Hi, we need a desktop soldering robot for small electronics shops that still solder through-hole joints by hand. One operator should be able to reload one work place while the robot solders at the other. Each place takes a fixture of up to 165 x 135 mm and 5 kg, held by M4 screws at 40 mm pitch, with the solder side 20 to 80 mm above its seat. Customers expect travels of 500 mm across, 300 front to back and 100 up and down, at 500, 500 and 250 mm/s. The iron also has to turn a full circle at 300 degrees/s, and the head should carry 2 kg.

The setter must be able to lean the iron anywhere from 5 to 30 degrees without losing the point it is aimed at. The tip runs at up to 450 °C, should land on the joint with 1 to 3 N, and must get cleaned without the operator. Solder wire is usually 0.8 mm, sometimes 0.4 or 1.2, fed at up to 50 mm/s, and the machine has to notice when it runs out or jams. The stop button must cut both motion and heat, and the head must not drop when power goes.

It has to fit a bench space 950 wide, 700 deep and 900 high, counting everything that moves but not the mains plug, and stay under 75 kg so two people can lift it. There is 220 V and 4 to 6 bar of air at the bench. We'd build about 300 a year. We're a small machine builder: modest tooling is fine, moulds are not, and one fitter must get it square without shims or scraping.

---

**What moves, and how hard**

Two fixtures side by side need tables about 186 mm wide. With centres 238 mm apart they span 424 mm, so 500 mm of X covers both and leaves room for a tip cleaner on the left.

I estimate 1.7 kg for a table with its saddle, so Y moves 6.7 kg. The whole head with its 2 kg load comes to about 11.3 kg. At 4 m/s² these need 27 N and 45 N before friction. Z lifts about 4.2 kg, or 41 N.

**Tables move, the bridge stands still**

A single wide table is simpler, but it stops soldering during every reload. A travelling gantry over fixed tables would have to push the 11.3 kg head plus the beam front to back, against 6.7 kg for one table, and its columns would sweep past the operator's hands. So a fixed bridge carries X, Z and rotation R over two independent Y tables.

The tip's line lies at y = 92. The table centres run from -125 to 195, so the whole 150 mm table passes under the tip with 28 mm to spare at its front edge. At the bottom of Z the tip is 216 - 35 = 181 mm above the bench and the table top is at 174. That leaves 7 mm below and 107 mm when raised.

**One belt drive, used three times**

X, Y1 and Y2 share motor, pulley, idler, belt clamp and home sensor. A 20-tooth pulley of 3 mm pitch moves 60 mm a turn, so 500 mm/s is 500 rpm. Its pitch radius is 9.55 mm: 0.67 N m running gives 70 N, and 1.2 N m holding gives 125 N. At 4 m/s² the X axis keeps 25 N for friction and the cable chain.

Each axis has two 12 mm rails, 58 mm apart, with two blocks on each. The head's 111 N hangs at most 82 mm ahead of the X rails, which makes 9.1 N m. Across 58 mm that is 157 N, or about 78 N a block.

Rubber buffers end the travel. On X, two at each end stand on blocks in the beam and give about 7 mm. The head brings ½ x 11.3 x 0.5² = 1.4 J, so they push back with about 200 N on average.

**A head that stays up without power**

The same belt drive on Z would need 41 N x 9.55 mm = 0.39 N m just to hold the load, and one full motor step would be 0.3 mm. A ball screw of 10 mm lead needs 0.07 N m and steps 0.05 mm. At 250 mm/s it turns at 1500 rpm, where 0.27 N m still gives about 150 N.

That screw runs back under load, so the motor has a power-off brake. A tension spring takes some weight off the motor, but holding does not depend on it. Two angular-contact 708 bearings locate the screw at the top. The 608 below floats, so heat cannot jam the screw.

**Turning the iron without wobble**

The tip hangs about 331 mm below the lower R bearing, and the two bearings are 45 mm apart. Play of 0.01 mm there becomes more than 0.07 mm at the tip, which rules out plain deep-groove bearings. A matched, preloaded pair of 7001s sits on two spacers ground to one length.

A 3:1 belt turns 0.25 N m into 0.75. If 3 kg sits 50 mm off the axis, reaching 300 degrees/s in 0.1 s takes about 0.4 N m.

**Aiming and landing the tip**

A plain pivot near the holder would swing the tip away at each change of lean. Instead the iron hangs from an arc of 175 mm radius centred on the tip, clamped anywhere from 2 to 38 degrees. Two cross rods let the setter slide the tip from 28 mm beside the R axis onto it.

The iron floats 4 mm on a small guide. A spring bears part of its weight, and a set screw adjusts what is left as landing force.

**Wire and cleaning**

A toothed wheel with a shallow vee pushes the wire, and a sprung roller presses it in. Even 0.4 mm wire stands 0.13 mm above the vee, so the roller always meets wire first. Guides end 4.5 mm from the nip, because soft solder buckles over longer gaps. One microswitch feels the wire itself. The other trips when blocked wire pushes the sprung outlet back.

Shop air blows the tip clean inside a steel box with a drawer for the dross. A wet sponge would need the operator.

**Shapes for 300 a year**

Moulds are out, but profile dies are affordable. Seven sections in 6063 make the sides, console, columns, beam, Y channels and covers. They bring walls, ledges and screw ports with them, and sawing and machining do the rest. A welded steel beam with the same walls would weigh 2.9 times as much and need machining after welding.

Rail seats are routed in one set-up. Dowels locate the side and cross members, Y channels, columns, end blocks and beam, so the fitter pushes parts home and does not measure them. Each side and cross member stands on two floor dowels far apart, one in a round hole and one in a slot that points at it.

Saddles, housings and the iron's mount are milled aluminium. Floor, panels and brackets are laser-cut steel, bent where needed, and the decks are stainless. Shafts and pins are turned.

**Bought parts, power and cables**

Motors, guides, screw, bearings, belts, valve, pendant, iron and the station's electronics are bought. A 350 W, 24 V supply and a 150 W heater add up to 500 W at full output, before their own losses.

The stop button opens two relays, one for the drivers and one for the heater. The Z brake loses its current with the drivers and closes.

Looms rise inside the left column and cross to the head in a cable chain. Heater lead and wire tube then hang in free loops that take up Z and R.

**Building and servicing it**

Floor, members and electrics come first. The Y units are built on the bench and bolted in. Columns follow, then the beam with its finished X axis, then the head from the back plate outwards. Iron, feeder and station go on next. Decks, rear panel and tables close the base, and the cleaner goes on last. The X motor is reached through a hatch in the beam. The X and Y belts are tensioned by pulling the idler out with 80 N, the Z and R belts by sliding the motor in its slots.

**Check against the brief**

- Two work places, M4 at 40 mm, fixtures of 165 x 135: met, on tables of 186 x 150.
- Reloading one place while the robot solders at the other: the separate tables allow it, but it isn't shown to be safe. Nothing in the model guards the hands from the head and the tables yet; a screen or light curtain has to be worked out before release.
- Solder side 20 to 80 mm up: met, the tip works from 7 to 107 mm.
- Travel: Y met with 320 mm. X has 500 and Z 100 exactly, counted from buffer to buffer, with nothing left for tolerances or to keep clear of the buffers, so neither is surely met: their buffers must be set further apart, with rails to suit. R turns the full circle while the head is within 230 mm of the middle. That covers the fixture's edge at 202 mm and the tip's 28 mm offset, so it is met over both fixtures. The end of the arc, up to 144 mm from the R axis, sets the columns' places: 55 mm further in, they would stop the full turn beyond about 175 mm. In the last 20 mm at each end of X the arc would still meet a column in part of the turn, so the controller limits R there.
- Speeds and loads of 5 and 2 kg: sized for, to be tested.
- Lean: met, 2 to 38 degrees. Landing force: to be tested.
- 450 °C: rests on the bought iron and station, to be tested.
- Wire: the wheel feeds 52 mm/s and grips all three sizes. The fitted needle has a 1.2 mm bore for 0.8 mm wire; a needle and tube for 0.4 mm and another set for 1.2 mm have to come with each machine, but aren't in the model yet. Run-out and jam sensing: to be tested; the switch levers may need bending at assembly.
- Stop and power loss: provided for by relays and brake, to be tested. The Z brake acts through a belt, so a broken belt would let the head down: holding is missed in that case. Before release the brake must act on the screw itself and close when the belt breaks. Its place in the head and what senses the break have to be worked out; the model doesn't have this yet.
- Cleaning, 220 V and air: provided for; cleaning to be tested.
- Space: met, about 910 x 635 x 813 mm. At the right end of X the feeder and the bend of the cable chain come about level with the column's outer face.
- Mass: estimated at 72 kg, only 3 kg under the limit, to be weighed.
- No moulds: met. Squareness without shims: to be tested on the first build.

Trade-offs I accept, except where marked open:

- No axis has an encoder, so a lost step shows only at the next homing.
- R has no hard stop, and only software protects its cables. Open: it needs a stop that still allows the full circle.
- A Y cover touches the moving saddle under about 17 N at mid-length, or 8 N if it sits low in its screw holes, so nobody may lean on it. Open: a resting hand can press harder than that, so the cover must become stiffer or get more room above the saddle.
- Covers and the guide blocks' wipers are all that keeps flux off the X and Y rails; the slots along the covers' edges are open.
- Large sheet parts need their edges brushed by hand.

design.py (build123d, millimetres) builds the pieces and their assembly, and ends with product, the parts list, where each made piece names the folder of its shop programs. Its other words: bodies: what moves as one, the first standing still; joins: how the copies of a body hold; joints: a tree, each at 0 in the pose drawn; flexible: thin and springy; stops: copies that meet at the end of a range; couples: gears, screws, belts and cables; springs: their two ends; cables: drawn only; order: each copy with the way it comes from, and how far; show: about six seconds of the product at work; carries: the load of its use; yearly: how many are made in a year; spec: the ratings, loads, sizes and flows of such a product; drives: what moves each axis; tools: tool points with their payload. Part 1 of 5:

FILE: design.py
"""Desktop soldering robot: a fixed bridge with an X, Z and R head over two Y tables."""

import math
from contextlib import contextmanager

from build123d import *


def pm(half, middle=0):
    """The two places that lie half to each side of a middle."""
    return (middle - half, middle + half)


def grid(firsts, seconds):
    return [(a, b) for a in firsts for b in seconds]


def row(count, pitch, middle=0):
    return [middle + (k - (count - 1) / 2) * pitch for k in range(count)]


def polar(radius, angle):
    return (radius * math.cos(math.radians(angle)), radius * math.sin(math.radians(angle)))


def around(middles, points):
    """A pattern of points, repeated about each middle."""
    return [(x + a, y + b) for x, y in middles for a, b in points]


# ---------------------------------------------------------------- Standard sizes
PITCH = {2: 0.4, 3: 0.5, 4: 0.7, 5: 0.8, 6: 1, 8: 1.25}
CLEARANCE = {2: 2.4, 3: 3.4, 4: 4.5, 5: 5.5, 6: 6.6, 8: 9}
COUNTERBORE = {3: 6, 4: 8, 5: 9.5, 6: 10.5, 8: 14}
CAP_HEAD = {2: (3.8, 1.5), 3: (5.5, 2.5), 4: (7, 3), 5: (8.5, 4), 6: (10, 5), 8: (13, 6)}  # head, key
BUTTON_HEAD = {3: (5.7, 2), 4: (7.6, 2.5), 5: (9.5, 3)}
CLINCH = {3: (4.2, 6.3, 1.5), 5: (6.4, 8.7, 2)}  # self-clinching nuts: hole, body, height
BEARINGS = {"623": (3, 10, 4), "608": (8, 22, 7), "708": (8, 22, 7), "7001": (12, 28, 8)}
RING_PRESS, RING_GRIP, RING_PLAY = 0.01, 0.006, 0.005  # bearing seats: bore N7, shafts k5 and h6
RING_NIP = 0.3  # outer rings stand so far out of their seat, so that the cap clamps them at any tolerance
DOWEL_PRESS, DOWEL_PLAY = 0.02, 0.03
FRAME_DOWEL, COLUMN_DOWEL, HOUSING_DOWEL, TABLE_DOWEL = (4, 12), (6, 12), (4, 35), (3, 16)  # ISO 2338
FRAME_TIGHT, FRAME_EASY, DOWEL_SINK = FRAME_DOWEL[0] - DOWEL_PRESS, FRAME_DOWEL[0] + DOWEL_PLAY, FRAME_DOWEL[1] / 2
COLUMN_TIGHT, COLUMN_EASY, HOUSING_EASY = COLUMN_DOWEL[0] - DOWEL_PRESS, COLUMN_DOWEL[0] + DOWEL_PLAY, HOUSING_DOWEL[0] + DOWEL_PLAY / 3
DOWEL_SLOT = (4.05, 6)  # of two dowels far apart, one stands in a hole and the other in a slot that points at it
SHEET, PLATE = 1.5, 3  # every bend has an inside radius of one thickness
LEAD_IN = 0.4
EDGE_BREAK = 0.3  # on cut edges that a hand meets; they are drawn square

# NEMA 23 and NEMA 17 motor faces
BIG_MOTOR, BIG_LENGTH, BIG_FLANGE, BIG_PILOT, BIG_SHAFT = 56.4, 56, 5, 38.1, 8
BIG_HOLES = grid(pm(47.14 / 2), pm(47.14 / 2))
SMALL_MOTOR, SMALL_LENGTH, SMALL_PILOT, SMALL_SHAFT = 42, 40, 22, 5
SMALL_HOLES = grid(pm(15.5), pm(15.5))
SHAFT_FLAT, MOTOR_SOCKET, SMALL_THREAD = 0.5, 6, 4.5
BRAKE_D, BRAKE_L = 42, 32
Z_SHAFT_L = 24  # the Z motor's shaft ends inside its pulley, clear of the head's lid

# MGN12H and MGN9C linear guides
RAIL_W, RAIL_H, RAIL_PITCH, RAIL_GRIP, RAIL_HOLE, GUIDE_H = 12, 8, 25, 3.5, 3.5, 13
BLOCK_SIZE, BLOCK_HOLES, BLOCK_PLACES = (27, 45.4, GUIDE_H), grid(pm(10), pm(10)), pm(25)
FLOAT_GUIDE_H, FLOAT_RAIL_GRIP, BLOCK_THREAD, FLOAT_THREAD = 10, 3, 3.5, 3
FLOAT_RAIL_HOLES, FLOAT_BLOCK_HOLES = grid([0], pm(20)), grid(pm(7.5), pm(5))

# HTD 3M and GT2 pulleys: teeth, outside diameter, belt width, bore, hub, flange, set screw
DRIVE_PULLEY = (20, 18.3, 15, BIG_SHAFT, 18, 24, 4)
SCREW_END = 6.35
SCREW_PULLEY = (*DRIVE_PULLEY[:3], SCREW_END, *DRIVE_PULLEY[4:])
R_PINION = (20, 12.2, 6, SMALL_SHAFT, 16, 16, 3)
R_PULLEY = (60, 37.7, 6, 12, 22, 42, 4)
PULLEY_R, BELT_BACK, PULLEY_HUB = DRIVE_PULLEY[1] / 2, 1.2, 7
BELT_PITCH = 3
BELT_PER_TURN = DRIVE_PULLEY[0] * BELT_PITCH

SENSOR_HOLES, SENSOR_BASE, SENSOR_SEAT = grid(pm(9.5), [0]), 3, (26, 7)
BUFFER_D, BUFFER_H, SMALL_BUFFER, BUFFER_STUD, BUSH_D = 10, 15, 8, 6, 7
STOP_BLOCK, STOP_BOLTS, STOP_LEVEL = (20, 15, 22), grid(pm(5.5), [10.5]), 17

# ---------------------------------------------------------------- Base
BASE_HALF, BASE_Z, BASE_H, BASE_FRONT, BASE_REAR = 365, 20, 112, -230, 284
DECK_Z = BASE_Z + BASE_H
SIDE_W, SIDE_WALL, SIDE_SOLE, SIDE_ROOF, SIDE_SCREW = 30, 5, 7, 6, 20
SIDE_INNER = BASE_HALF - SIDE_W
T_SLOTS, T_LIP = (24, 101), 3
NUT_BAR = (8, 100, 16)
SIDE_PORTS, SIDE_PORT_MOUTHS = [(11, 11), (20.5, 84)], (0, -90)
LEDGE_W, LEDGE_T = 11, 5  # the deck lies on ledges
FLOOR_HALF, FLOOR_FRONT, FLOOR_T = 355, -268, 4
FLOOR_SIDE_YS, SIDE_DOWEL_YS = row(4, 150, 27), pm(150, 27)
FEET, FOOT_H = grid(pm(300), (-140, 235)), BASE_Z - FLOOR_T
CROSS_YS, CROSS_H, CROSS_FLANGE, CROSS_HOLE = (-178, 146), 90, 28, 17
CROSS_SCREW_YS = (CROSS_YS[0] - CROSS_HOLE, CROSS_YS[1] + CROSS_HOLE)
CROSS_FLOOR_XS, CROSS_END_ZS, CROSS_WINDOWS, WINDOW, WINDOW_R = row(3, 200), (43, 66), row(5, 100), (58, 52), 11
DECK_SCREW_YS, DECK_GAP = (-25, 262), 0.3
AIR_HOLE = (-224, -8)

# Console: its outline runs from the foot of its rear wall
CONSOLE = [(0, 0), (0, BASE_H), (-20, BASE_H), (-65, 74), (-65, 56), (-50, 38), (-50, 0)]
CONSOLE_PORTS = [(-18.5, 107.5), (-4.5, 85), (-4.5, 27), (-45, 5), (-60.5, 64)]
CONSOLE_PORT_MOUTHS, CONSOLE_BOSS = (-90, 180, 120, 60, 0), 4
CONSOLE_HALF, CONSOLE_WALL, CONSOLE_SOLE = BASE_HALF - SHEET, 3, 6
CONSOLE_SCREWS = grid(row(4, 180), [-24])
CONSOLE_WAYS, CONSOLE_WAY = grid(CROSS_WINDOWS, [56]), (76, 40)  # to the buttons' nuts and plugs
CONSOLE_EARTH_AT = (-245, CONSOLE_PORTS[2][1])
SLOPE = math.degrees(math.atan2(CONSOLE[2][1] - CONSOLE[3][1], CONSOLE[2][0] - CONSOLE[3][0]))
SLOPE_FACE = Pos(0, *CONSOLE[2]) * Rot(X=SLOPE) * Pos(0, -28, 0)
BUTTON_XS, BUTTON_D, STOP_X, STOP_D = (-230, 45, 83, 121, 168), 19, 232, 22
BUTTON_PLAY, STOP_PEG, STOP_PEG_D = 0.5, [(14.7, 0)], 3  # a peg keeps the stop button from turning
FASCIA_Y, FASCIA_Z = CONSOLE[-1][0], 22
ROCKER_XS, ROCKER_CUT = (153, 228), (28.5, 22)  # KCD4
BUTTON_DEPTH, STOP_DEPTH, ROCKER_DEPTH, SOCKET_DEPTH = 26, 28, 18, 9
SOCKET_X, SOCKET_CUT, SOCKET_HOLES = -227, (19, 11), grid(pm(12.5), [0])  # nine-pin D-sub

# Electrics on the floor
SUPPLY_AT, SUPPLY_HOLES, SUPPLY_STRIP, SUPPLY_PITCH = (-200, 25), grid(pm(25), pm(75)), (-100, 16), 9.5
AXES = ("Y1", "Y2", "X", "Z", "R", "Feed")
DRIVERS, DRIVER_HOLES, DRIVER_PLUGS, DRIVER_H = grid([205], row(len(AXES), 42, 14)), grid(pm(56), [0]), grid(pm(24), [-5]), 76
SUPPLY_THREAD, WASHER_T = 3, 0.8  # LRS-350: no screw goes deeper than this
RELAYS, RELAY_HOLES, RELAY_TABS, RELAY_H = [(-175, -140), (-45, 228)], grid(pm(30), [0]), grid(pm(15), pm(8)), 45  # drivers, heater
FUSES_AT, FUSE_HOLES, FUSE_WAYS, FUSE_FEED, FUSE_ROWS, FUSE_H = (174, -145), grid(pm(47), [0]), row(8, 9, 5), -36, pm(18), 18
BOARD_FUSE_AT, BOARD_FUSE_HOLES, BOARD_FUSE_TABS = (-175, -102), grid(pm(23), [0]), grid(pm(14), [0])
VALVE_AT, VALVE_HOLES, VALVE_H, VALVE_PORT = (10, 95), grid(pm(10), [0]), 21, (21, 12)
DUCTS, DUCT_HOLES, DUCT_LENGTH = grid(pm(100), [-10]), grid([0], pm(110)), 260
BOARD_AT, BOARD_SIZE, BOARD_T, BOARD_HOLES = (0, -40), (110, 170), 1.6, grid(pm(50), row(3, 80))
PLUG_YS = (*row(3, 20, -40), *row(3, 20, 40))
FINE_PLUG_PITCH, PLUG_PITCH, POWER_PLUG_PITCH = 2, 2.5, 3.96  # JST PH, XH and VH
BOARD_PLUGS = {
    **dict(zip(AXES, grid([44], PLUG_YS))),
    **dict(zip(("power", "stop", "Y2 home", "Y1 home", "X home", "head"), grid([-44], PLUG_YS))),
    **dict(zip(("pendant", "valve", "buttons", "fan"), grid(pm(22), pm(77)))),
    **dict(zip(("relays", "station"), grid([-38], pm(77)))),
}
STANDOFF_D, STANDOFF_H, STUD_D = 4.2, 12, 4
EARTH_AT, LUG_T, LUG_L, STAR_T = (-195, 228), 1, 15, 0.5
EARTH_BAR, EARTH_WAYS, EARTH_BAR_HOLES = (64, 10, 10), row(6, 8), grid(pm(27.5), [0])
FLOOR_VENTS = grid(row(12, 10), [-155])

# Rear panel
FAN_AT, FAN_HOLES, FAN_T = (0, 55), grid(pm(25), pm(25)), 15
INLET_AT, INLET_CUT, INLET_HOLES, INLET_DEPTH = (-200, 55), (28, 32), grid(pm(20), [0]), 22  # IEC 60320 C14
GLAND_AT, GLAND_D, GLAND_NECK, PLUG_L = (-255, 80), 12, 8, 21
REGULATOR_AT, REGULATOR_HOLES, REGULATOR_FOOT, REGULATOR_PORT = (200, 75), grid(pm(27), pm(12)), 2, 14
REAR_EARTH_AT, REAR_SIGNAL_AT = (-165, 60), (-255, 40)

# ---------------------------------------------------------------- Belt axes: X, Y1 and Y2
# A unit's frame lies under its floor at mid-travel: y runs toward the motor, z toward the cover.
UNIT_FLOOR, RAIL_SEAT, UNIT_WALL, COVER_SKIRT, COVER_TOP, COVER_T, COVER_RIB = 9, 8, 36, 43, 50, 2.5, 8
RAIL_XS, SEAT_PLAY, SEAT_RUN_OUT, SEAT_R = pm(29), 0.2, 10, 4.5
SADDLE_Z, SADDLE_HALF, SADDLE_H = RAIL_SEAT + GUIDE_H, 53, 33
SADDLE_BODY, SADDLE_GRIP, SADDLE_WING, TUNNEL_HALF, TUNNEL_H = 25, 5, (16, 21), 14.5, 17
SADDLE_BLOCK_HOLES = around(grid(RAIL_XS, BLOCK_PLACES), BLOCK_HOLES)
BELT_Z, SENSOR_Z = 19, UNIT_FLOOR - SENSOR_BASE  # the whole pulley sits on the motor's shaft
CLAMP_HALF, CLAMP_JAW, CLAMP_SINK, CLAMP_STEP = 18, 9.5, 3.5, PULLEY_R + BELT_BACK - 0.1
CLAMP_FOOT, CLAMP_NECK, CLAMP_HEAD = -DRIVE_PULLEY[2] / 2, 10, SADDLE_Z + TUNNEL_H - BELT_Z
CLAMP_BOLTS, CLAMP_SCREWS = grid(pm(5), [13.5]), grid([5.5], pm(14))
CLAMP_GROOVES, CLAMP_GROOVE = row(6, BELT_PITCH), (2, 1.2)
IDLER_PLATE, IDLER_SCREWS, IDLER_SINK = (46, 20, 8), grid(pm(17), [0]), 4.2
IDLER_TAKE_UP = (-2, 4)  # the idler slides in to take the belt, and is pulled out with 80 N to tension it
IDLER_SLIDE = IDLER_TAKE_UP[1] - IDLER_TAKE_UP[0]
IDLER_HALF, IDLER_HUB, IDLER_BORE = 9.5, 7.5, 5
PIN_FOOT_D, PIN_PRESS, PIN_COLLAR, PIN_SLOT = 8, 0.025, 9, 9.1
PIN_SEAT = BELT_Z - IDLER_HALF
PIN_GROOVE = PIN_SEAT + 2 * IDLER_HALF
CLIP_D, CLIP_T = 4, 0.7  # DIN 6799
FLAG_REACH = 21

Y_XS, Y_MIDDLE, Y_Z, Y_HALF, Y_TRAVEL, Y_NOW = pm(119), 35, BASE_Z + CROSS_H, 58, 320, -153
Y_END_T, Y_RAIL, Y_IDLER, Y_MOTOR = 6, 425, -200, 211
Y_SPAN = (BASE_FRONT + Y_END_T - Y_MIDDLE, BASE_REAR - Y_END_T - Y_MIDDLE)
Y_PORTS, Y_COVER_PORTS = grid(pm(48.5), [29]), grid(pm(53.5), [46.3])
Y_BOLT_XS, Y_BOLT_SINK = pm(16), 5.2
Y_BOLTS = grid(Y_BOLT_XS, [y - Y_MIDDLE for y in CROSS_SCREW_YS])
Y_DOWELS = grid([0], [y - Y_MIDDLE for y in CROSS_SCREW_YS])
Y_STOP_AT = (34, Y_TRAVEL / 2 + SADDLE_HALF + BUFFER_H)
Y_STOPS = [Rot(Z=turn) * Pos(*Y_STOP_AT, UNIT_FLOOR) for turn in (180, 0)]
Y_LEDGE_Z, Y_LEDGE_X = DECK_Z - SHEET - Y_Z, Y_HALF + LEDGE_W / 2
TABLE, TABLE_SCREWS, TABLE_SINK = (186, 150, 10), grid(pm(64.5), pm(30)), 5.5
TABLE_GRID, TABLE_DOWELS = grid(row(5, 40), row(4, 40)), grid(pm(TABLE_SCREWS[-1][0]), [0])
OUTER_DECK = (Y_XS[1] + Y_HALF, SIDE_INNER)
OUTER_DECK_HALF, MIDDLE_DECK_HALF = (OUTER_DECK[1] - OUTER_DECK[0]) / 2, Y_XS[1] - Y_HALF

# ---------------------------------------------------------------- Bridge
BRIDGE_Y, COLUMN_W, COLUMN_D, BEAM_Z, BEAM_H = 205, 30, 110, 482, 98
COLUMN_H, COLUMN_WALL, COLUMN_PAD = BEAM_Z - BASE_Z, 5, 9
COLUMN_BOLT_YS, COLUMN_PORTS = pm(35), grid([0], pm(22.5))
COLUMN_BOLTS = grid(COLUMN_BOLT_YS, T_SLOTS)
COLUMN_DOWELS, COLUMN_TOP_DOWELS = grid(pm(44), [62]), grid([10.5], (-44, 28))
LOOM_Z, LOOM_WAY = 58, 25
X_Y, X_Z, X_TRAVEL, X_NOW, X_RAIL, X_IDLER, X_MOTOR = 186, 528, 500, 16, 600, -290, 280
BEAM_SPAN, BEAM_BACK = (BEAM_Z - X_Z, BEAM_Z + BEAM_H - X_Z), UNIT_WALL - COLUMN_D
BEAM_WALL, BEAM_ROOF = 4, 5
UPPER_PORTS, LOWER_PORTS = grid((*pm(46), *pm(14)), [93]), grid((*pm(14), 46), [5.5])
END_DOWELS = [(-23.5, 7), (-33, 93.5)]
BEAM_PORTS, BEAM_DOWELS = ([(BEAM_Z + z - X_Z, X_Y - BRIDGE_Y - y) for y, z in points] for points in (UPPER_PORTS + LOWER_PORTS, END_DOWELS))
END_SINK, END_BOLT_SINK, END_WAY = 5, 50, (0, 80)
# Two buffers at each end stop the head from full speed in about 7 mm
X_STOPS = [Rot(Z=turn) * Pos(x, X_TRAVEL / 2 + SADDLE_HALF + BUFFER_H, UNIT_FLOOR) for turn in (0, 180) for x in pm(28)]
X_COVER_HALF, X_COVER_SCREWS = 36, grid(pm(15.5), pm(385))
X_SADDLE_HALF, X_POSTS = 42, grid(pm(X_COVER_HALF + 6), pm(SADDLE_HALF - 6))
HATCH_HALF, HATCH_FROM, HATCH_SCREWS = 30, 208, grid(pm(34.5), (220, 350))
CHAIN_W, CHAIN_H, CHAIN_PITCH, CHAIN_BAR, CHAIN_START, CHAIN_LINKS, CHAIN_END_LINKS = 40, 16, 20, 2, -270, 18, 2
CHAIN_HOLES, CHAIN_LANES, CHAIN_BEND = grid([4], pm(6)), row(5, 6), 223

# ---------------------------------------------------------------- Head
# The head's frame lies at the foot of the back plate's front face.
BACK_T, BACK_H, TOP_T = 10, 294, 8
HEAD_Y, HEAD_Z = X_Y - SADDLE_Z - SADDLE_H - BACK_T, 470
HEAD_HALF, HEAD_FRONT, HEAD_REAR, HEAD_H, HEAD_NECK, HEAD_CORNER = 56, -97, 112, 324, 239, 8
BACK_HALF, BACK_PLAY, TOP_PLAY = HEAD_HALF - SHEET, 0.4, 1  # the cover seats on the right edges and has play on the left
BACK_SCREWS, BACK_SINK = [(y, X_Z - HEAD_Z + x) for x, y in X_POSTS], 5.5
HEAD_SCREWS = grid([BACK_T / 2], row(4, 79, 124.5))
TOP_SCREWS, TOP_SIDE_SCREW = grid((-46, 2, 46), [BACK_T / 2]), (20, BACK_H + TOP_T / 2)
BRACKET_SCREWS = [*HEAD_SCREWS[2:], TOP_SIDE_SCREW]
HEAD_WAY, HEAD_PLUG_AT = (-22, 278), (38, -80)
HEAD_LANES = row(4, 6, HEAD_WAY[0])
SHELF_Z, SHELF_SCREWS, CHAIN_END_X = 208, grid(pm(25, 15), [-14]), 50

# Z axis
Z_RANGE, Z_RAIL, Z_RAIL_X, SLIDE_Z, SLIDE_HALF, SLIDE_T, SLIDE_SINK = (-35, 65), 200, -35, 123, 15, 9, 4
Z_SEAT = 1  # rail and screw blocks lie in seats that are cut in one setting
Z_GUIDE = GUIDE_H - Z_SEAT
Z_MIDDLE = SLIDE_Z + sum(Z_RANGE) / 2
Z_STOP_AT = (-43, SLIDE_Z + Z_RANGE[1] + SADDLE_HALF + BUFFER_H)
Z_SENSOR_AT, Z_FLAG_SCREWS = (Z_RAIL_X + SLIDE_HALF + SHEET / 2, 258), grid([-SLIDE_T / 2], (42, 49))
SCREW_AT, SCREW_LEAD, Z_MOTOR_AT = (36, -24), 10, (0, 58.5)
SCREW_BLOCK_ZS, SCREW_BLOCK_H, SCREW_BLOCK_HALF, SCREW_JOURNAL = (52, 284), 20, 17, 2 * BEARINGS["708"][2]
SCREW_SEAT, SCREW_THREAD = SCREW_JOURNAL - RING_NIP, (SCREW_JOURNAL - 1, SCREW_JOURNAL + 9)
SCREW_BLOCK_BOLTS, BLOCK_BOLT_GRIP, SCREW_CAP_HOLES = grid(pm(10), [-14]), 5, grid(pm(12), pm(12))
SCREW_FLOAT = 1  # the lower bearing stands clear of its shoulder, so that only the upper pair locates the screw
SCREW_LENGTH = SCREW_BLOCK_ZS[1] - SCREW_BLOCK_ZS[0] - SCREW_FLOAT
NUT_D, NUT_FLANGE, NUT_HOLES = 24, 10, [polar(16, a) for a in (60, 120, 240, 300)]  # ball nut 1210
Z_BELT_Z, Z_SPRING_X, Z_SPRING_Z, POST_REACH, POST_D = BACK_H + 18, 46, -24, 8.5, 3
Z_BELT_ANGLE = math.degrees(math.atan2(Z_MOTOR_AT[1] - SCREW_AT[1], Z_MOTOR_AT[0] - SCREW_AT[0]))
Z_TAKE_UP, Z_SLOT_SINK = (-5, 1), 5  # the motor slides in to take the belt, and back to tension it
TERMINALS_AT, TERMINAL_HOLES = (-20, -38), grid(pm(26), [0])

# R axis: heights run from the top of its housing
R_Y, R_Z, HOUSING_H, HOUSING_WING, HOUSING_FRONT, R_SPACER, R_SPREAD = -30, 126, 56, 31, -18, 12, 37
R_SEAT = 2 * BEARINGS["7001"][2] + R_SPREAD
HOUSING_BOLTS, HOUSING_SINK = grid([Z_RAIL_X], row(3, 20, -HOUSING_H / 2)), 9
HOUSING_DOWELS = [(x + side, z) for side, (x, z) in zip(pm(-9), HOUSING_BOLTS[::2])]
R_PLATE_T, R_PLATE_SCREWS, R_CENTRES = 6, [(-13.5, -13), (13.5, -13), (13.5, 13), (-9.5, 16)], 42
R_BELT_Z = R_SPACER + R_PULLEY[2] / 2 + 1.5
DISC_Z = 2 * R_BELT_Z - R_SPACER + PULLEY_HUB
R_SENSOR_X, R_POST_SCREWS, R_POST_D = -26, grid([0], pm(3.5)), 14
R_SENSOR_Z = R_Z + DISC_Z + SHEET / 2
R_SHAFT_D, R_JOURNAL_D, R_SHAFT_TOP, R_THREAD_D, R_FLAT = 15, BEARINGS["7001"][0] - RING_PLAY, 41, 10, 5.2

# ---------------------------------------------------------------- Iron and its mount
CLAMP_TOP, SHAFT_CLAMP, SLIT = 429, 20, 2
SHAFT_SHOULDER = CLAMP_TOP - HEAD_Z - R_Z
SHAFT_PINCH, CROSS_Y, CROSS_D, CROSS_PLAY, CROSS_PRESS = (-23, -10), 13, 10, 0.04, 0.03
CROSS_LOCKS, ROD_TAP, STOP_WASHER = grid(pm(5), [-SHAFT_CLAMP / 2]), 11, (15, 5.3, 1)
TIP_X, TIP_Z, TILT = -28, 216, 6  # two cross rods slide the tip from here onto the R axis
ARC_R, ARC_W, ARC_T, ARC_ANGLES = 175, 24, 6, (46, 102)
ARC_GROOVE, TONGUE_PLAY = (12, 2), (0.06, 0.2)  # width and depth
HANGER_T, HANGER_RIM, HANGER_ANGLES, TILT_RANGE = 8, 7, pm(2.5, 83), [-4.1, 32]
HANGER_BOLTS = [polar(ARC_R, a) for a in HANGER_ANGLES]
TILT_BOLTS = [polar(ARC_R, a) for a in pm(3, 90)]
CROSS_LENGTH = HANGER_T + SHAFT_CLAMP - TIP_X
IRON_D, HOLDER_Z, HOLDER_H, HOLDER_HALF, HOLDER_BACK, FLOAT = 20, 131, 52, 15, 16, 4
HOLDER_FRONT, HOLDER_PINCH, TILT_T, TILT_SINK = -22, grid([-15.5], pm(14)), 6, 3.5
FLOAT_SPRING_AT, FLOAT_SPRING, FLOAT_SCREW_L = (11, -10.5), 38, 8
IRON_L, NEEDLE_NOSE, NEEDLE_TAIL = 178, 36, 16
COLLAR_Z, COLLAR_T, COLLAR_ROD, NEEDLE_TURN, NEEDLE_ANGLE = 84, 8, (22, -10), 110, 30
ROD_D, ROD_HOLE, LONG_ROD, SHORT_ROD, SWIVEL, SWIVEL_END = 5, 5.1, 65, 22, 10, 7

# ---------------------------------------------------------------- Wire feeder and spool
FEEDER_AT, FEEDER_W, FEEDER_H, FEEDER_D = (105, -82, 201), 68, 80, 22
FEEDER_FLOOR, FEEDER_WALL, FEEDER_SINK = 8, 6, 3
FEEDER_SCREWS, SIGHT_HOLE = grid(pm((FEEDER_W - FEEDER_WALL) / 2), (-9, 23)), (19, -22)
WHEEL_X, WHEEL_TEETH, WHEEL_MODULE, WHEEL_W, WHEEL_HUB = 4, 52, 0.3, 5, (12, 8)
WHEEL_R, VEE_ANGLE, VEE_DEPTH = WHEEL_MODULE * (WHEEL_TEETH + 2) / 2, 120, 0.3
WHEEL_SCREW_Z = -(WHEEL_W + WHEEL_HUB[1]) / 2
WIRE_D, WIRE_Y = 0.8, -16.5
WIRE_X = WHEEL_X + WHEEL_R - VEE_DEPTH + WIRE_D / 2 / math.sin(math.radians(VEE_ANGLE / 2))
WIRE_WAY, NIP_GAP, NOSE_D = 1.4, 4.5, 2.4  # the guides' bore, and where they end above and below the wheel's nip
LEVER_HALF, LEVER_BOSS, THUMB_L, WIRE_SWITCH_T = 4, 0.7, 8, 5.8
PIVOT_SHOULDER, PIVOT_H = 6.1, 9  # the lever has 0.3 of end play on the screw's shoulder
ROLLER_X, LEVER_T, LEVER_ARM, LEVER_SPRING, LEVER_OPEN = WIRE_X + (WIRE_D + BEARINGS["623"][1]) / 2, 5.8, 10, 24, 4
LEVER_SHUT = round(math.degrees((WHEEL_X + WHEEL_R - WIRE_X - WIRE_D / 2) / LEVER_ARM), 2)  # with no wire in
PINCH_SPRING, PINCH_SINK = 12, 5
GUIDE_TOP, GUIDE_T, GUIDE_SCREWS, INLET_L = 17, 11, grid(pm(2.5, 3.5), [13.5]), 15.5  # the run-out lever swings out under the inlet
JAM_Z, JAM_FLANGE, JAM_TRAVEL = -21, 1.5, 2
WIRE_SWITCH_HOLES, SWITCH_SPACER, SWITCH_TIP = grid([0], pm(3.25)), 5, (7.7, -6)  # D2F-FL3: its lever is held in past 8.5, where it trips
WIRE_SWITCHES = [(WIRE_X - WIRE_D / 2 - SWITCH_TIP[0], 26), (2.5, JAM_Z + SWITCH_TIP[0])]  # run-out and jam
SWITCH_SCREWS = around(WIRE_SWITCHES[:1], WIRE_SWITCH_HOLES) + around(WIRE_SWITCHES[1:], [hole[::-1] for hole in WIRE_SWITCH_HOLES])
FEEDER_PLUG_AT, MOTOR_PLUG_AT, OUTLET_L, OUTLET_THREAD = (-11, -14.5), (2, 19, -47), 20, 8
SPOOL_FLANGE, COIL_D = 2.5, 44
SPOOL_AT, SPOOL_D, SPOOL_L, SPINDLE_D, SPINDLE_FOOT, SPOOL_COLLAR = (104, -24, 309), 68, 88, 10, 10, 26

# ---------------------------------------------------------------- Soldering station
# Its frame lies at the right front corner of its bottom.
STATION_W, STATION_D, STATION_H, STATION_Z, STATION_LIP = 116, 132, 293, 203, 16
STATION_MOUNTS = grid(pm(35, COLUMN_D / 2), (110, 250))
PANEL_SCREWS = grid(pm(49.5, -STATION_W / 2), (11, 186, 282))
STATION_SIDE_SCREWS = [(124, 95), (124, 193), (25, 8), (110, 8)]
STATION_TOP_SCREWS = grid([-9], (25, 110))
STATION_VENTS = grid(row(10, 6, 68), [27])
DISPLAY_AT, DISPLAY, DISPLAY_HOLES = (-STATION_W / 2, 228), (58, 38), grid(pm(35), (-52, 24))
KEYS, KEY_D = grid(row(3, 19), [-40]), 12
POWER_AT, POWER_CUT = (-31, 106), (17, 23)
STATION_FEET = grid(pm(46, -STATION_W / 2), pm(52, STATION_D / 2))
TRANSFORMER_AT, TRANSFORMER_HOLES, WINDING = (-STATION_W / 2, 62), grid(pm(30), pm(36)), (14, 58)
HEATER_BOARD_AT, HEATER_BOARD_HOLES = (-STATION_W / 2, 170), grid(pm(35), pm(55))
HEATER_PLUGS, DISPLAY_PLUG = (50, 12), (-30, 8)  # place and height
IRON_SOCKET_AT, READY_SOCKET_AT, STATION_GLAND_AT, STATION_EARTH_AT = (-20, 265), (-20, 241), (-25, 90), (-72, 98)
COVER_EARTH_AT, PANEL_EARTH_AT = (70, 112), (-85, 112)
REAR_VENTS = [*grid(row(13, 7, -STATION_W / 2), [45]), *grid(row(10, 7, -70), [260])]

# ---------------------------------------------------------------- Tip cleaner and pendant
CLEANER_AT, CLEANER_PLATE = (-283, 135), (154, 164, 8)
CLEANER_SCREWS = grid([SIDE_SCREW - BASE_HALF - CLEANER_AT[0]], pm(22))
BOX_X, BOX, BOX_WALL, BOX_CORNER = 41, (45, 134, 75), 3, 4
BOX_MOUTH, BOX_HATCH, BOX_OPENING, BOX_R = (-47, 34), (25, 56), 35, 8  # middle and length along the box
BOX_LID_SCREWS, BOX_FOOT_SCREWS = grid([0], pm(35)), grid(pm(14), [-8.5])
BOX_REAR_SCREWS, DRAWER_H, DRAWER_SILL = grid(pm(10), [59]), 22, [(BOX_X, BOX[1] / 2 + 5.5)]
NOZZLE_BLOCK_Z, NOZZLE_BLOCK_D, NOZZLE_BLOCK_SCREWS, NOZZLE_POST = 40, 14, grid(pm(4.5), [0]), (15, -7)
NOZZLE_H, NOZZLE_ANGLE, NOZZLE_ELBOW = 44, 30, (20, 15)
PENDANT_AT, PENDANT_H, PENDANT_RECESS = (-310, -155), 25, 2
PENDANT_SCREEN, PENDANT_PAD = (62, 86, 54), (-33, 66, 110)  # middle, width, length


# ================================================================ Features
CUT = Mode.SUBTRACT
ABOVE, BELOW = (Align.CENTER, Align.CENTER, Align.MIN), (Align.CENTER, Align.CENTER, Align.MAX)


def direction(way):
    return Vector([int(way[0] + "1") * (axis == way[1]) for axis in "xyz"])


def on(way, level, points=((0, 0),)):
    """Spots on a face that looks along way ("+z", "-y", ...); points give the two other coordinates."""
    k = "xyz".index(way[1])
    across = (0, 1, 0) if k == 0 else (1, 0, 0)
    return [Plane((*p[:k], level, *p[k:]), across, direction(way)).location for p in points]


def within(frame, spots):
    return [frame * spot for spot in spots]


def block(xs, ys, zs, mode=Mode.ADD):
    with Locations((min(xs), min(ys), min(zs))):
        Box(*(abs(b - a) for a, b in (xs, ys, zs)), align=Align.MIN, mode=mode)


def patch(xs, ys, radius=0, mode=Mode.ADD):
    """A rectangle of a sketch, by its two spans."""
    size = (abs(xs[1] - xs[0]), abs(ys[1] - ys[0]))
    with Locations((sum(xs) / 2, sum(ys) / 2)):
        if not radius:
            Rectangle(*size, mode=mode)
        elif 2 * radius < min(size):
            RectangleRounded(*size, radius, mode=mode)
        else:
            SlotOverall(max(size), min(size), rotation=90 * (size[1] > size[0]), mode=mode)


def round_off(sketch, corners, radius):
    fillet([sketch.vertices().sort_by_distance((*corner, 0))[0] for corner in corners], radius)


def prism(section, axis, span, mode=Mode.ADD):
    """Extrudes a section along an axis; the section is drawn in the two other coordinates."""
    plane = {"x": Plane.YZ.offset(span[0]), "y": Plane.XZ.offset(-span[0]), "z": Plane.XY.offset(span[0])}[axis]
    extrude(plane * section, span[1] - span[0], dir=direction("+" + axis), mode=mode)


def pad(spots, width, length, height, radius=0, mode=Mode.ADD):
    with BuildSketch(*map(Plane, spots)) as outline:
        patch(pm(width / 2), pm(length / 2), radius)
    extrude(outline.sketch, height, mode=mode)


def pocket(spots, width, length, depth, radius=0):
    pad(spots, width, length, -depth, radius, CUT)


def boss(spots, d, height):
    with Locations(spots):
        Cylinder(d / 2, height, align=ABOVE)


def holes(spots, d, depth, lead=0):
    with Locations(spots):
        Cylinder(d / 2, depth, align=BELOW, mode=CUT)
        if lead:
            Cone(d / 2, d / 2 + lead, lead, align=BELOW, mode=CUT)


def screw_holes(spots, m, depth, sink=0):
    """Clearance holes, with a counterbore for a cap screw if sink is given."""
    holes(spots, CLEARANCE[m], depth)
    if sink:
        holes(spots, COUNTERBORE[m], sink)


def tap_through(spots, m, wall):
    holes(spots, m, wall)


def tap_blind(spots, m, depth):
    """The tap drill goes three pitches further than the thread."""
    holes(spots, m, depth)
    holes(spots, m - PITCH[m], depth + 3 * PITCH[m])


def ream_blind(spots, d, depth):
    """The drill goes further than the reamer."""
    holes(spots, d, depth)
    holes(spots, round(d - 0.2, 1), depth + 0.5)


def dowel_slots(spots, along, wall):
    """Slots for frame dowels; along is "x" or "y" on the face."""
    size = DOWEL_SLOT if along == "y" else DOWEL_SLOT[::-1]
    pocket(spots, *size, wall, DOWEL_SLOT[0] / 2)


def screw_ports(points, m, mouths, reach):
    """Screw ports of an extrusion, at the tap's core size; each is open over 60 degrees toward its mouth."""
    for at, mouth in zip(points, mouths):
        with Locations(at):
            Circle((m - PITCH[m]) / 2, mode=CUT)
            Polygon((0, 0), *(polar(1.2 * reach, angle) for angle in pm(30, mouth)), align=None, mode=CUT)


def clinch_holes(spots, m, wall):
    holes(spots, CLINCH[m][0], wall)


def turned(profile, bore=0):
    """Revolves an outline of (diameter, z) about the z axis."""
    points = [(bore, profile[0][1]), *profile, (bore, profile[-1][1])]
    with BuildSketch(Plane.XZ) as half:
        Polygon(*[(d / 2, z) for d, z in points], align=None)
    revolve(half.sketch, Axis.Z)


def folded(corners, t, axis, span):
    """Bent sheet, by the corners of its outer face taken anticlockwise."""
    outer = [Vector(corner) for corner in corners]
    left = [(b - a).normalized().rotate(Axis.Z, 90) for a, b in zip(outer, outer[1:])]
    inner = [p + (m + n) * (t / (1 + m.dot(n))) for p, m, n in zip(outer, left[:1] + left, left + left[-1:])]
    inner = [(p.X, p.Y) for p in inner]
    with BuildSketch() as section:
        Polygon(*corners, *inner[::-1], align=None)
        round_off(section, corners[1:-1], 2 * t)
        round_off(section, inner[1:-1], t)
    prism(section.sketch, axis, span)


def rail_screws(length):
    return row(length // RAIL_PITCH, RAIL_PITCH)


def deck_screws(half):
    return grid(pm(half - LEDGE_W / 2), DECK_SCREW_YS)


# ================================================================ Base
FLOOR_SCREWS = [
    *grid(pm(BASE_HALF - SIDE_SCREW), FLOOR_SIDE_YS),
    *grid(CROSS_FLOOR_XS, CROSS_SCREW_YS),
    *around([(0, BASE_FRONT)], CONSOLE_SCREWS),
]
FLOOR_TAPS = [
    *around(DRIVERS, DRIVER_HOLES),
    *around(RELAYS, RELAY_HOLES),
    *around([FUSES_AT], FUSE_HOLES),
    *around([BOARD_FUSE_AT], BOARD_FUSE_HOLES),
    *around(DUCTS, DUCT_HOLES),
    *around([VALVE_AT], VALVE_HOLES),
    *around([EARTH_AT], EARTH_BAR_HOLES),
]
FLOOR_DOWELS = grid(pm(BASE_HALF - SIDE_SCREW), SIDE_DOWEL_YS) + grid(Y_XS, CROSS_SCREW_YS)


def make_floor():
    with BuildPart() as floor:
        block(pm(FLOOR_HALF), (FLOOR_FRONT, BASE_REAR), (-FLOOR_T, 0))
        fillet(floor.edges().filter_by(Axis.Z), 3)
        screw_holes(on("+z", 0, FLOOR_SCREWS), 5, FLOOR_T)
        screw_holes(on("+z", 0, FEET), 8, FLOOR_T)
        screw_holes(on("+z", 0, around([SUPPLY_AT], SUPPLY_HOLES)), 4, FLOOR_T)
        tap_through(on("+z", 0, FLOOR_TAPS), 4, FLOOR_T)
        holes(on("+z", 0, around([BOARD_AT], BOARD_HOLES)), STANDOFF_D, FLOOR_T)
        holes(on("+z", 0, FLOOR_DOWELS), FRAME_TIGHT, FLOOR_T)
        pocket(on("+z", 0, FLOOR_VENTS), 5, 36, FLOOR_T, 2.5)
    return floor.part


def side_section():
    with BuildSketch() as section:
        patch((0, SIDE_W), (0, BASE_H))
        patch((SIDE_W, SIDE_W + LEDGE_W), (BASE_H - SHEET - LEDGE_T, BASE_H - SHEET))
        round_off(section, [(0, 0), (0, BASE_H)], 1)
        for z in T_SLOTS:
            patch((0, T_LIP), pm(2.5, z), mode=CUT)
            patch((T_LIP, T_LIP + NUT_BAR[0] + 1), pm(NUT_BAR[2] / 2 + 0.25, z), mode=CUT)
        inner = SIDE_W - SIDE_WALL
        patch((15, inner), (SIDE_SOLE, 33), 1, CUT)  # cells
        patch((15, inner), (92, BASE_H - SIDE_ROOF), 1, CUT)
        Polygon((4, 36), (inner, 36), (inner, 79), (16, 79), (16, 89), (4, 89), align=None, mode=CUT)
        screw_ports(SIDE_PORTS, 5, SIDE_PORT_MOUTHS, 5)
    return section.sketch


def side_member():
    """What the left and the right side member have in common."""
    prism(side_section(), "y", (BASE_FRONT, BASE_REAR))
    holes(on("+y", BASE_REAR, SIDE_PORTS), 5, 14)
    screw_holes(on("-x", 0, around([(BRIDGE_Y, 0)], COLUMN_BOLTS)), 8, T_LIP)
    holes(on("-x", 0, around([(BRIDGE_Y, 0)], COLUMN_DOWELS)), COLUMN_EASY, SIDE_WALL)
    tap_through(on("-z", 0, grid([SIDE_SCREW], FLOOR_SIDE_YS)), 5, SIDE_SOLE)
    front, rear = on("-z", 0, grid([SIDE_SCREW], SIDE_DOWEL_YS))
    holes([rear], FRAME_EASY, SIDE_SOLE)
    dowel_slots([front], "y", SIDE_SOLE)
    tap_through(on("+x", SIDE_W, grid(CROSS_SCREW_YS, CROSS_END_ZS)), 5, SIDE_WALL)
    tap_through(on("+z", BASE_H - SHEET, grid([SIDE_W + LEDGE_W / 2], DECK_SCREW_YS)), 3, LEDGE_T)


def make_left_side():
    with BuildPart() as side:
        side_member()
        holes(on("-x", 0, [(BRIDGE_Y, LOOM_Z)]), LOOM_WAY, SIDE_W)
        tap_through(on("+z", BASE_H, [(SIDE_SCREW, CLEANER_AT[1] + y) for _, y in CLEANER_SCREWS]), 4, SIDE_ROOF)
    return side.part


def make_right_side():
    with BuildPart() as side:
        side_member()
        mirror(about=Plane.YZ, mode=Mode.REPLACE)
    return side.part


def make_nut_bar():
    with BuildPart() as bar:
        Box(*NUT_BAR)
        tap_through(on("-x", -NUT_BAR[0] / 2, grid(COLUMN_BOLT_YS, [0])), 8, NUT_BAR[0])
    return bar.part


CROSS_FLOOR_NUTS = grid(CROSS_FLOOR_XS, [CROSS_HOLE])
CROSS_TOP_NUTS = around(grid(Y_XS, [CROSS_HOLE]), grid(Y_BOLT_XS, [0]))
WINDOW_SPOTS = on("-y", 0, grid(CROSS_WINDOWS, [CROSS_H / 2]))


def make_cross_member():
    with BuildPart() as member:
        reach, relief = SIDE_INNER, 3 * PLATE
        folded([(CROSS_FLANGE, CROSS_H), (0, CROSS_H), (0, 0), (CROSS_FLANGE, 0)], PLATE, "x", pm(reach - relief))
        ends = [(-reach, CROSS_FLANGE), (-reach, 0), (reach, 0), (reach, CROSS_FLANGE)]
        folded(ends, PLATE, "z", (relief, CROSS_H - relief))
        pocket(WINDOW_SPOTS, *WINDOW, PLATE, WINDOW_R)
        clinch_holes(on("-z", 0, CROSS_FLOOR_NUTS) + on("+z", CROSS_H, CROSS_TOP_NUTS), 5, PLATE)
        dowels = grid(Y_XS, [CROSS_HOLE])
        holes(on("-z", 0, dowels[:1]) + on("+z", CROSS_H, dowels), FRAME_EASY, PLATE)
        dowel_slots(on("-z", 0, dowels[1:]), "x", PLATE)
        for way, x in (("-x", -reach), ("+x", reach)):
            screw_holes(on(way, x, grid([CROSS_HOLE], CROSS_END_ZS)), 5, PLATE)
    return member.part


def console_section():
    with BuildSketch() as room:
        Polygon(*CONSOLE, align=None)
        offset(amount=-CONSOLE_WALL, kind=Kind.INTERSECTION)
        patch((FASCIA_Y, 0), (0, CONSOLE_SOLE), mode=CUT)
        with Locations(CONSOLE_PORTS):
            Circle(CONSOLE_BOSS, mode=CUT)
        fillet(room.vertices(), 0.6)
    with BuildSketch() as section:
        Polygon(*CONSOLE, align=None)
        round_off(section, CONSOLE[2:6], 3)
        add(room.sketch, mode=CUT)
        screw_ports(CONSOLE_PORTS, 3, CONSOLE_PORT_MOUTHS, CONSOLE_BOSS)
    return section.sketch


def make_console():
    with BuildPart() as console:
        prism(console_section(), "x", pm(CONSOLE_HALF))
        holes(on("-x", -CONSOLE_HALF, CONSOLE_PORTS) + on("+x", CONSOLE_HALF, CONSOLE_PORTS), 3, 9)
        holes(within(SLOPE_FACE, on("+z", 0, grid(BUTTON_XS, [0]))), BUTTON_D + BUTTON_PLAY, CONSOLE_WALL + 1)
        holes([SLOPE_FACE * Pos(STOP_X, 0)], STOP_D + BUTTON_PLAY, CONSOLE_WALL + 1)
        holes(within(SLOPE_FACE * Pos(STOP_X, 0), on("+z", 0, STOP_PEG)), STOP_PEG_D + 0.2, CONSOLE_WALL + 1)
        pocket(on("-y", FASCIA_Y, grid(ROCKER_XS, [FASCIA_Z])), *ROCKER_CUT, CONSOLE_WALL, 2.2)
        pocket(on("-y", FASCIA_Y, [(SOCKET_X, FASCIA_Z)]), *SOCKET_CUT, CONSOLE_WALL, 2.2)
        tap_through(on("-y", FASCIA_Y, around([(SOCKET_X, FASCIA_Z)], SOCKET_HOLES)), 3, CONSOLE_WALL)
        tap_through(on("-z", 0, CONSOLE_SCREWS), 5, CONSOLE_SOLE)
        pocket(on("+y", 0, CONSOLE_WAYS), *CONSOLE_WAY, CONSOLE_WALL, WINDOW_R)
        tap_through(on("+y", 0, [CONSOLE_EARTH_AT]), 4, 10)
    return console.part


def make_console_cap():
    with BuildPart() as cap:
        with BuildSketch(Plane.YZ) as outline:
            Polygon(*CONSOLE, align=None)
            round_off(outline, CONSOLE[2:6], 3)
        extrude(amount=SHEET)
        screw_holes(on("-x", 0, CONSOLE_PORTS), 3, SHEET)
    return cap.part


def deck_panel(half):
    block(pm(half - DECK_GAP), (BASE_FRONT + DECK_GAP, BASE_REAR - DECK_GAP), (-SHEET, 0))
    screw_holes(on("+z", 0, deck_screws(half)), 3, SHEET)


def make_left_deck():
    with BuildPart() as deck:
        deck_panel(OUTER_DECK_HALF)
        holes(on("+z", 0, [(AIR_HOLE[0] + sum(OUTER_DECK) / 2, AIR_HOLE[1])]), BUSH_D, SHEET)
    return deck.part


def make_middle_deck():
    with BuildPart() as deck:
        deck_panel(MIDDLE_DECK_HALF)
    return deck.part


def make_right_deck():
    with BuildPart() as deck:
        deck_panel(OUTER_DECK_HALF)
    return deck.part


REAR_SCREWS = [(side * (BASE_HALF - x), z) for side in pm(1) for x, z in SIDE_PORTS]


def make_rear_panel():
    with BuildPart() as panel:
        block(pm(BASE_HALF), (0, PLATE), (0, BASE_H))
        fillet(panel.edges().filter_by(Axis.Y), 1)
        screw_holes(on("-y", 0, REAR_SCREWS), 5, PLATE)
        screw_holes(on("-y", 0, [REAR_EARTH_AT]), 4, PLATE)
        pocket(on("-y", 0, around([FAN_AT], grid(row(6, 8), [0]))), 4.5, 40, PLATE, 2.25)
        pocket(on("-y", 0, [INLET_AT]), *INLET_CUT, PLATE, 2)
        holes(on("-y", 0, [GLAND_AT, REGULATOR_AT, REAR_SIGNAL_AT]), GLAND_D + 0.3, PLATE)
        for middle, pattern in ((FAN_AT, FAN_HOLES), (INLET_AT, INLET_HOLES), (REGULATOR_AT, REGULATOR_HOLES)):
            tap_through(on("-y", 0, around([middle], pattern)), 3, PLATE)
    return panel.part


# ================================================================ Belt axes
def sensor_y(travel):
    return -travel / 2 - FLAG_REACH


def idler_slots(idler):
    """Middles, width and depth of the slots in which the idler's pin and screws slide."""
    pin = [(0, idler + sum(IDLER_TAKE_UP) / 2)]
    screws = around(pin, IDLER_SCREWS)
    return [(pin, PIN_SLOT, UNIT_FLOOR), (screws, COUNTERBORE[4], IDLER_SINK), (screws, CLEARANCE[4], UNIT_FLOOR)]


def unit_floor(rail, idler, motor, travel):
    """Seats for rails and home sensor, slots for the idler and a NEMA 23 face in the floor of a belt axis."""
    seats = on("+z", UNIT_FLOOR, grid(RAIL_XS, [0]))
    pocket(seats, RAIL_W + SEAT_PLAY, rail + SEAT_RUN_OUT, UNIT_FLOOR - RAIL_SEAT, SEAT_R)
    tap_through(on("-z", 0, grid(RAIL_XS, rail_screws(rail))), 3, UNIT_FLOOR)
    for middles, width, depth in idler_slots(idler):
        pocket(on("+z", UNIT_FLOOR, middles), width, width + IDLER_SLIDE, depth, width / 2)
    holes(on("-z", 0, [(0, motor)]), BIG_PILOT + 0.2, UNIT_FLOOR)
    tap_through(on("-z", 0, around([(0, motor)], BIG_HOLES)), 4, UNIT_FLOOR)
    sensor = [(0, sensor_y(travel))]
    pocket(on("+z", UNIT_FLOOR, sensor), *SENSOR_SEAT, SENSOR_BASE, SENSOR_SEAT[1] / 2)
    tap_through(on("-z", 0, around(sensor, SENSOR_HOLES)), 3, UNIT_FLOOR)
    holes(on("-z", 0, sensor), BUSH_D, UNIT_FLOOR)

def y_channel_section():
    with BuildSketch() as section:
        patch((0, Y_HALF), (0, UNIT_FLOOR))
        patch((Y_HALF - 5, Y_HALF), (0, UNIT_WALL))
        patch((Y_HALF, Y_HALF + LEDGE_W), (Y_LEDGE_Z - LEDGE_T, Y_LEDGE_Z))
        port_x, port_z = Y_PORTS[1]
        patch((port_x - 4, Y_HALF), pm(4, port_z), 1)
        mirror(about=Plane.YZ)
        screw_ports(Y_PORTS, 4, (0, 180), 4)
    return section.sketch


def make_y_channel():
    with BuildPart() as channel:
        prism(y_channel_section(), "y", Y_SPAN)
        unit_floor(Y_RAIL, Y_IDLER, Y_MOTOR, Y_TRAVEL)
        holes(on("-y", Y_SPAN[0], Y_PORTS) + on("+y", Y_SPAN[1], Y_PORTS), 4, 12)
        screw_holes(on("+z", UNIT_FLOOR, Y_BOLTS), 5, UNIT_FLOOR, Y_BOLT_SINK)
        holes(on("-z", 0, Y_DOWELS), FRAME_TIGHT, UNIT_FLOOR)
        for stop in Y_STOPS:
            tap_through(within(stop, on("+z", 0, STOP_BOLTS)), 4, UNIT_FLOOR)
        tap_through(on("+z", Y_LEDGE_Z, grid(pm(Y_LEDGE_X), [y - Y_MIDDLE for y in DECK_SCREW_YS])), 3, LEDGE_T)
    return channel.part


def cover_section(half, ports=()):
    with BuildSketch() as section:
        patch(pm(half), (COVER_SKIRT, COVER_TOP))
        round_off(section, grid(pm(half), [COVER_TOP]), 2)
        patch(pm(half - COVER_RIB), (0, COVER_TOP - COVER_T), 0.5, CUT)
        screw_ports(ports, 3, (-90, -90), 4)
    return section.sketch


def y_cover_section():
    return cover_section(Y_HALF, Y_COVER_PORTS)


def make_y_cover():
    with BuildPart() as cover:
        prism(y_cover_section(), "y", Y_SPAN)
        holes(on("-y", Y_SPAN[0], Y_COVER_PORTS) + on("+y", Y_SPAN[1], Y_COVER_PORTS), 3, 9)
    return cover.part


def make_y_end_plate():
    with BuildPart() as plate:
        block(pm(Y_HALF), (0, Y_END_T), (DECK_Z - Y_Z - 6, COVER_TOP))
        fillet(plate.edges().filter_by(Axis.Y), 2)
        screw_holes(on("-y", 0, Y_PORTS), 4, Y_END_T)
        screw_holes(on("-y", 0, Y_COVER_PORTS), 3, Y_END_T)
    return plate.part


def saddle_underside():
    """The belt's tunnel, and the screw holes for guide blocks and belt clamp."""
    block(pm(TUNNEL_HALF), pm(SADDLE_HALF), (0, TUNNEL_H), CUT)
    screw_holes(on("+z", SADDLE_BODY, SADDLE_BLOCK_HOLES), 3, SADDLE_BODY, SADDLE_BODY - SADDLE_GRIP)
    screw_holes(on("+z", SADDLE_BODY, CLAMP_SCREWS), 3, SADDLE_BODY, CLAMP_SINK)


def make_y_saddle():
    with BuildPart() as saddle:
        with BuildSketch(Plane.XZ):
            patch((0, 43.5), (0, SADDLE_BODY))
            patch((0, Y_HALF + 1), SADDLE_WING)
            patch((Y_HALF + 1, Y_HALF + 12), (11, SADDLE_H))
            mirror(about=Plane.YZ)
        extrude(amount=SADDLE_HALF, both=True)
        saddle_underside()
        tap_blind(on("+z", SADDLE_H, TABLE_SCREWS), 5, 10)
        holes(on("+z", SADDLE_H, TABLE_DOWELS), TABLE_DOWEL[0] - DOWEL_PRESS, SADDLE_H)
    return saddle.part


def make_table():
    with BuildPart() as table:
        pad(on("+z", 0), *TABLE, 2)
        screw_holes(on("+z", TABLE[2], TABLE_SCREWS), 5, TABLE[2], TABLE_SINK)
        tap_through(on("+z", TABLE[2], TABLE_GRID), 4, TABLE[2])
        holes(on("-z", 0, TABLE_DOWELS), TABLE_DOWEL[0] + DOWEL_PLAY, TABLE[2])
    return table.part


def make_stop_block():
    """Holds a buffer square to the slide that meets it."""
    width, length, height = STOP_BLOCK
    with BuildPart() as stop:
        block(pm(width / 2), (0, length), (0, height))
        screw_holes(on("+z", height, STOP_BOLTS), 4, height)
        tap_blind(on("-y", 0, [(0, STOP_LEVEL)]), 4, BUFFER_STUD + 1.5)
    return stop.part


def make_idler_plate():
    """Carries the idler's pin under the floor; its two screws are reached from the cover's side."""
    thick = IDLER_PLATE[2]
    with BuildPart() as plate:
        pad(on("-z", 0), *IDLER_PLATE)
        holes(on("+z", 0), PIN_FOOT_D, thick, LEAD_IN / 2)
        tap_through(on("+z", 0, IDLER_SCREWS), 4, thick)
    return plate.part


IDLER_PIN = [
    (PIN_FOOT_D - 0.6, -8), (PIN_FOOT_D + PIN_PRESS, -7), (PIN_FOOT_D + PIN_PRESS, 0), (PIN_COLLAR, 0), (PIN_COLLAR, PIN_SEAT),
    (IDLER_BORE + RING_GRIP, PIN_SEAT), (IDLER_BORE + RING_GRIP, PIN_GROOVE + 2.1), (4.2, PIN_GROOVE + 2.5),
]


def make_idler_pin():
    with BuildPart() as pin:
        turned(IDLER_PIN)
        with BuildSketch(Plane.XY.offset(PIN_GROOVE)):
            Circle(CLIP_D)
            Circle(CLIP_D / 2, mode=CUT)
        extrude(amount=CLIP_T + 0.1, mode=CUT)
    return pin.part


def make_belt_clamp():
    """The jaw has a groove for each HTD 3M tooth that lies on it; the wider head passes over pulley and idler."""
    width, depth = CLAMP_GROOVE
    with BuildPart() as clamp:
        with BuildSketch() as outline:
            patch(pm(CLAMP_JAW), (CLAMP_FOOT, CLAMP_HEAD))
            patch(pm(CLAMP_HALF), (CLAMP_NECK, CLAMP_HEAD))
            round_off(outline, grid(pm(CLAMP_JAW), [CLAMP_NECK]), 2.2)
        prism(outline.sketch, "x", (SHEET / 2, CLAMP_STEP))
        block((PULLEY_R, CLAMP_STEP), pm(CLAMP_HALF), (CLAMP_FOOT, CLAMP_NECK - 1), CUT)
        pocket(on("+x", PULLEY_R, grid(CLAMP_GROOVES, [0])), width, 2 * CLAMP_NECK - 2.6, depth, width / 2)
        tap_through(on("+x", CLAMP_STEP, CLAMP_BOLTS), 3, CLAMP_STEP)
        tap_through(on("+z", CLAMP_HEAD, CLAMP_SCREWS), 3, CLAMP_HEAD - CLAMP_NECK)
    return clamp.part


def make_clamp_plate():
    with BuildPart() as plate:
        with BuildSketch(Plane.YZ):
            patch(pm(CLAMP_JAW), (CLAMP_FOOT, CLAMP_HEAD - 0.5), 2)
        extrude(amount=SHEET)
        screw_holes(on("-x", 0, CLAMP_BOLTS), 3, SHEET)
    return plate.part


def make_home_flag():
    with BuildPart() as flag:
        with BuildSketch(Plane.YZ):
            patch(pm(CLAMP_JAW), (CLAMP_FOOT + 1, CLAMP_HEAD - 0.5), 1)
            patch((-FLAG_REACH - 1.5, 0), (CLAMP_FOOT + 1, 0), 1)
            with Locations(CLAMP_BOLTS):
                Circle(CLEARANCE[3] / 2, mode=CUT)
        extrude(amount=SHEET / 2, both=True)
    return flag.part


# ================================================================ Bridge
def column_section():
    half = COLUMN_W / 2
    with BuildSketch() as section:
        RectangleRounded(COLUMN_W, COLUMN_D, 2)
        patch((COLUMN_WALL - half, half - COLUMN_WALL), pm(20), 2, CUT)  # cells
        for side, y in zip(pm(1), COLUMN_BOLT_YS):
            patch((COLUMN_WALL - half, half - COLUMN_PAD), (side * 25, side * 50), 1, CUT)
            patch((half - 3, half), pm(2, y), mode=CUT)
        patch((-half, 0.8 - half), pm(1, COLUMN_PORTS[1][1]), mode=CUT)
        with Locations(COLUMN_PORTS):
            Circle(5.2)
        screw_ports(COLUMN_PORTS, 6, (90, -90), 5.2)
    return section.sketch


def column():
    """What the left and the right column have in common."""
    prism(column_section(), "z", (0, COLUMN_H))
    holes(on("+z", COLUMN_H, COLUMN_PORTS), 6, 16)
    screw_holes(on("-x", -COLUMN_W / 2, COLUMN_BOLTS), 8, COLUMN_W, COLUMN_WALL)
    holes(on("+x", COLUMN_W / 2, COLUMN_DOWELS), COLUMN_TIGHT, COLUMN_PAD)
    ream_blind(on("+z", COLUMN_H, COLUMN_TOP_DOWELS), FRAME_TIGHT, DOWEL_SINK)


def make_left_column():
    with BuildPart() as left:
        column()
        holes(on("+x", COLUMN_W / 2, [(0, LOOM_Z)]), LOOM_WAY, COLUMN_WALL)
        mounts = around([(-COLUMN_D / 2, STATION_Z - BASE_Z)], STATION_MOUNTS)
        tap_through(on("-x", -COLUMN_W / 2, mounts), 4, COLUMN_WALL)
    return left.part


def make_right_column():
    with BuildPart() as right:
        column()
        mirror(about=Plane.YZ, mode=Mode.REPLACE)
    return right.part


def make_left_end_block():
    nose, axis = X_Y - COVER_TOP + COVER_T - BRIDGE_Y, X_Z - BEAM_Z
    tongue = pm(X_COVER_HALF - COVER_RIB - 0.5, axis)
    with BuildPart() as end:
        with BuildSketch(Plane.YZ) as outline:
            patch(pm(COLUMN_D / 2), (0, BEAM_H))
            patch((nose, 0), tongue)
            round_off(outline, grid([-COLUMN_D / 2], tongue), 6.5)
        extrude(amount=-COLUMN_W)
        screw_holes(on("-x", -COLUMN_W, UPPER_PORTS), 4, COLUMN_W)
        screw_holes(on("-x", -COLUMN_W, LOWER_PORTS), 4, COLUMN_W, END_SINK)
        screw_holes(on("+z", BEAM_H, around([(-COLUMN_W / 2, 0)], COLUMN_PORTS)), 6, BEAM_H, END_BOLT_SINK)
        holes(on("+z", BEAM_H, [(-COLUMN_W / 2, 0)]), 21, BEAM_H, 2 * LEAD_IN)  # the looms' way
        holes(on("+x", 0, [END_WAY]), 18, COLUMN_W / 2, 2 * LEAD_IN)
        ream_blind(on("+x", 0, END_DOWELS) + on("-z", 0, around([(-COLUMN_W / 2, 0)], COLUMN_TOP_DOWELS)), FRAME_EASY, DOWEL_SINK + 0.5)
        tap_blind(on("-y", nose, [(BASE_HALF - y, axis + x) for x, y in X_COVER_SCREWS if y > 0]), 4, 9)
    return end.part


def make_right_end_block():
    with BuildPart() as end:
        add(make_left_end_block())
        mirror(about=Plane.YZ, mode=Mode.REPLACE)
    return end.part
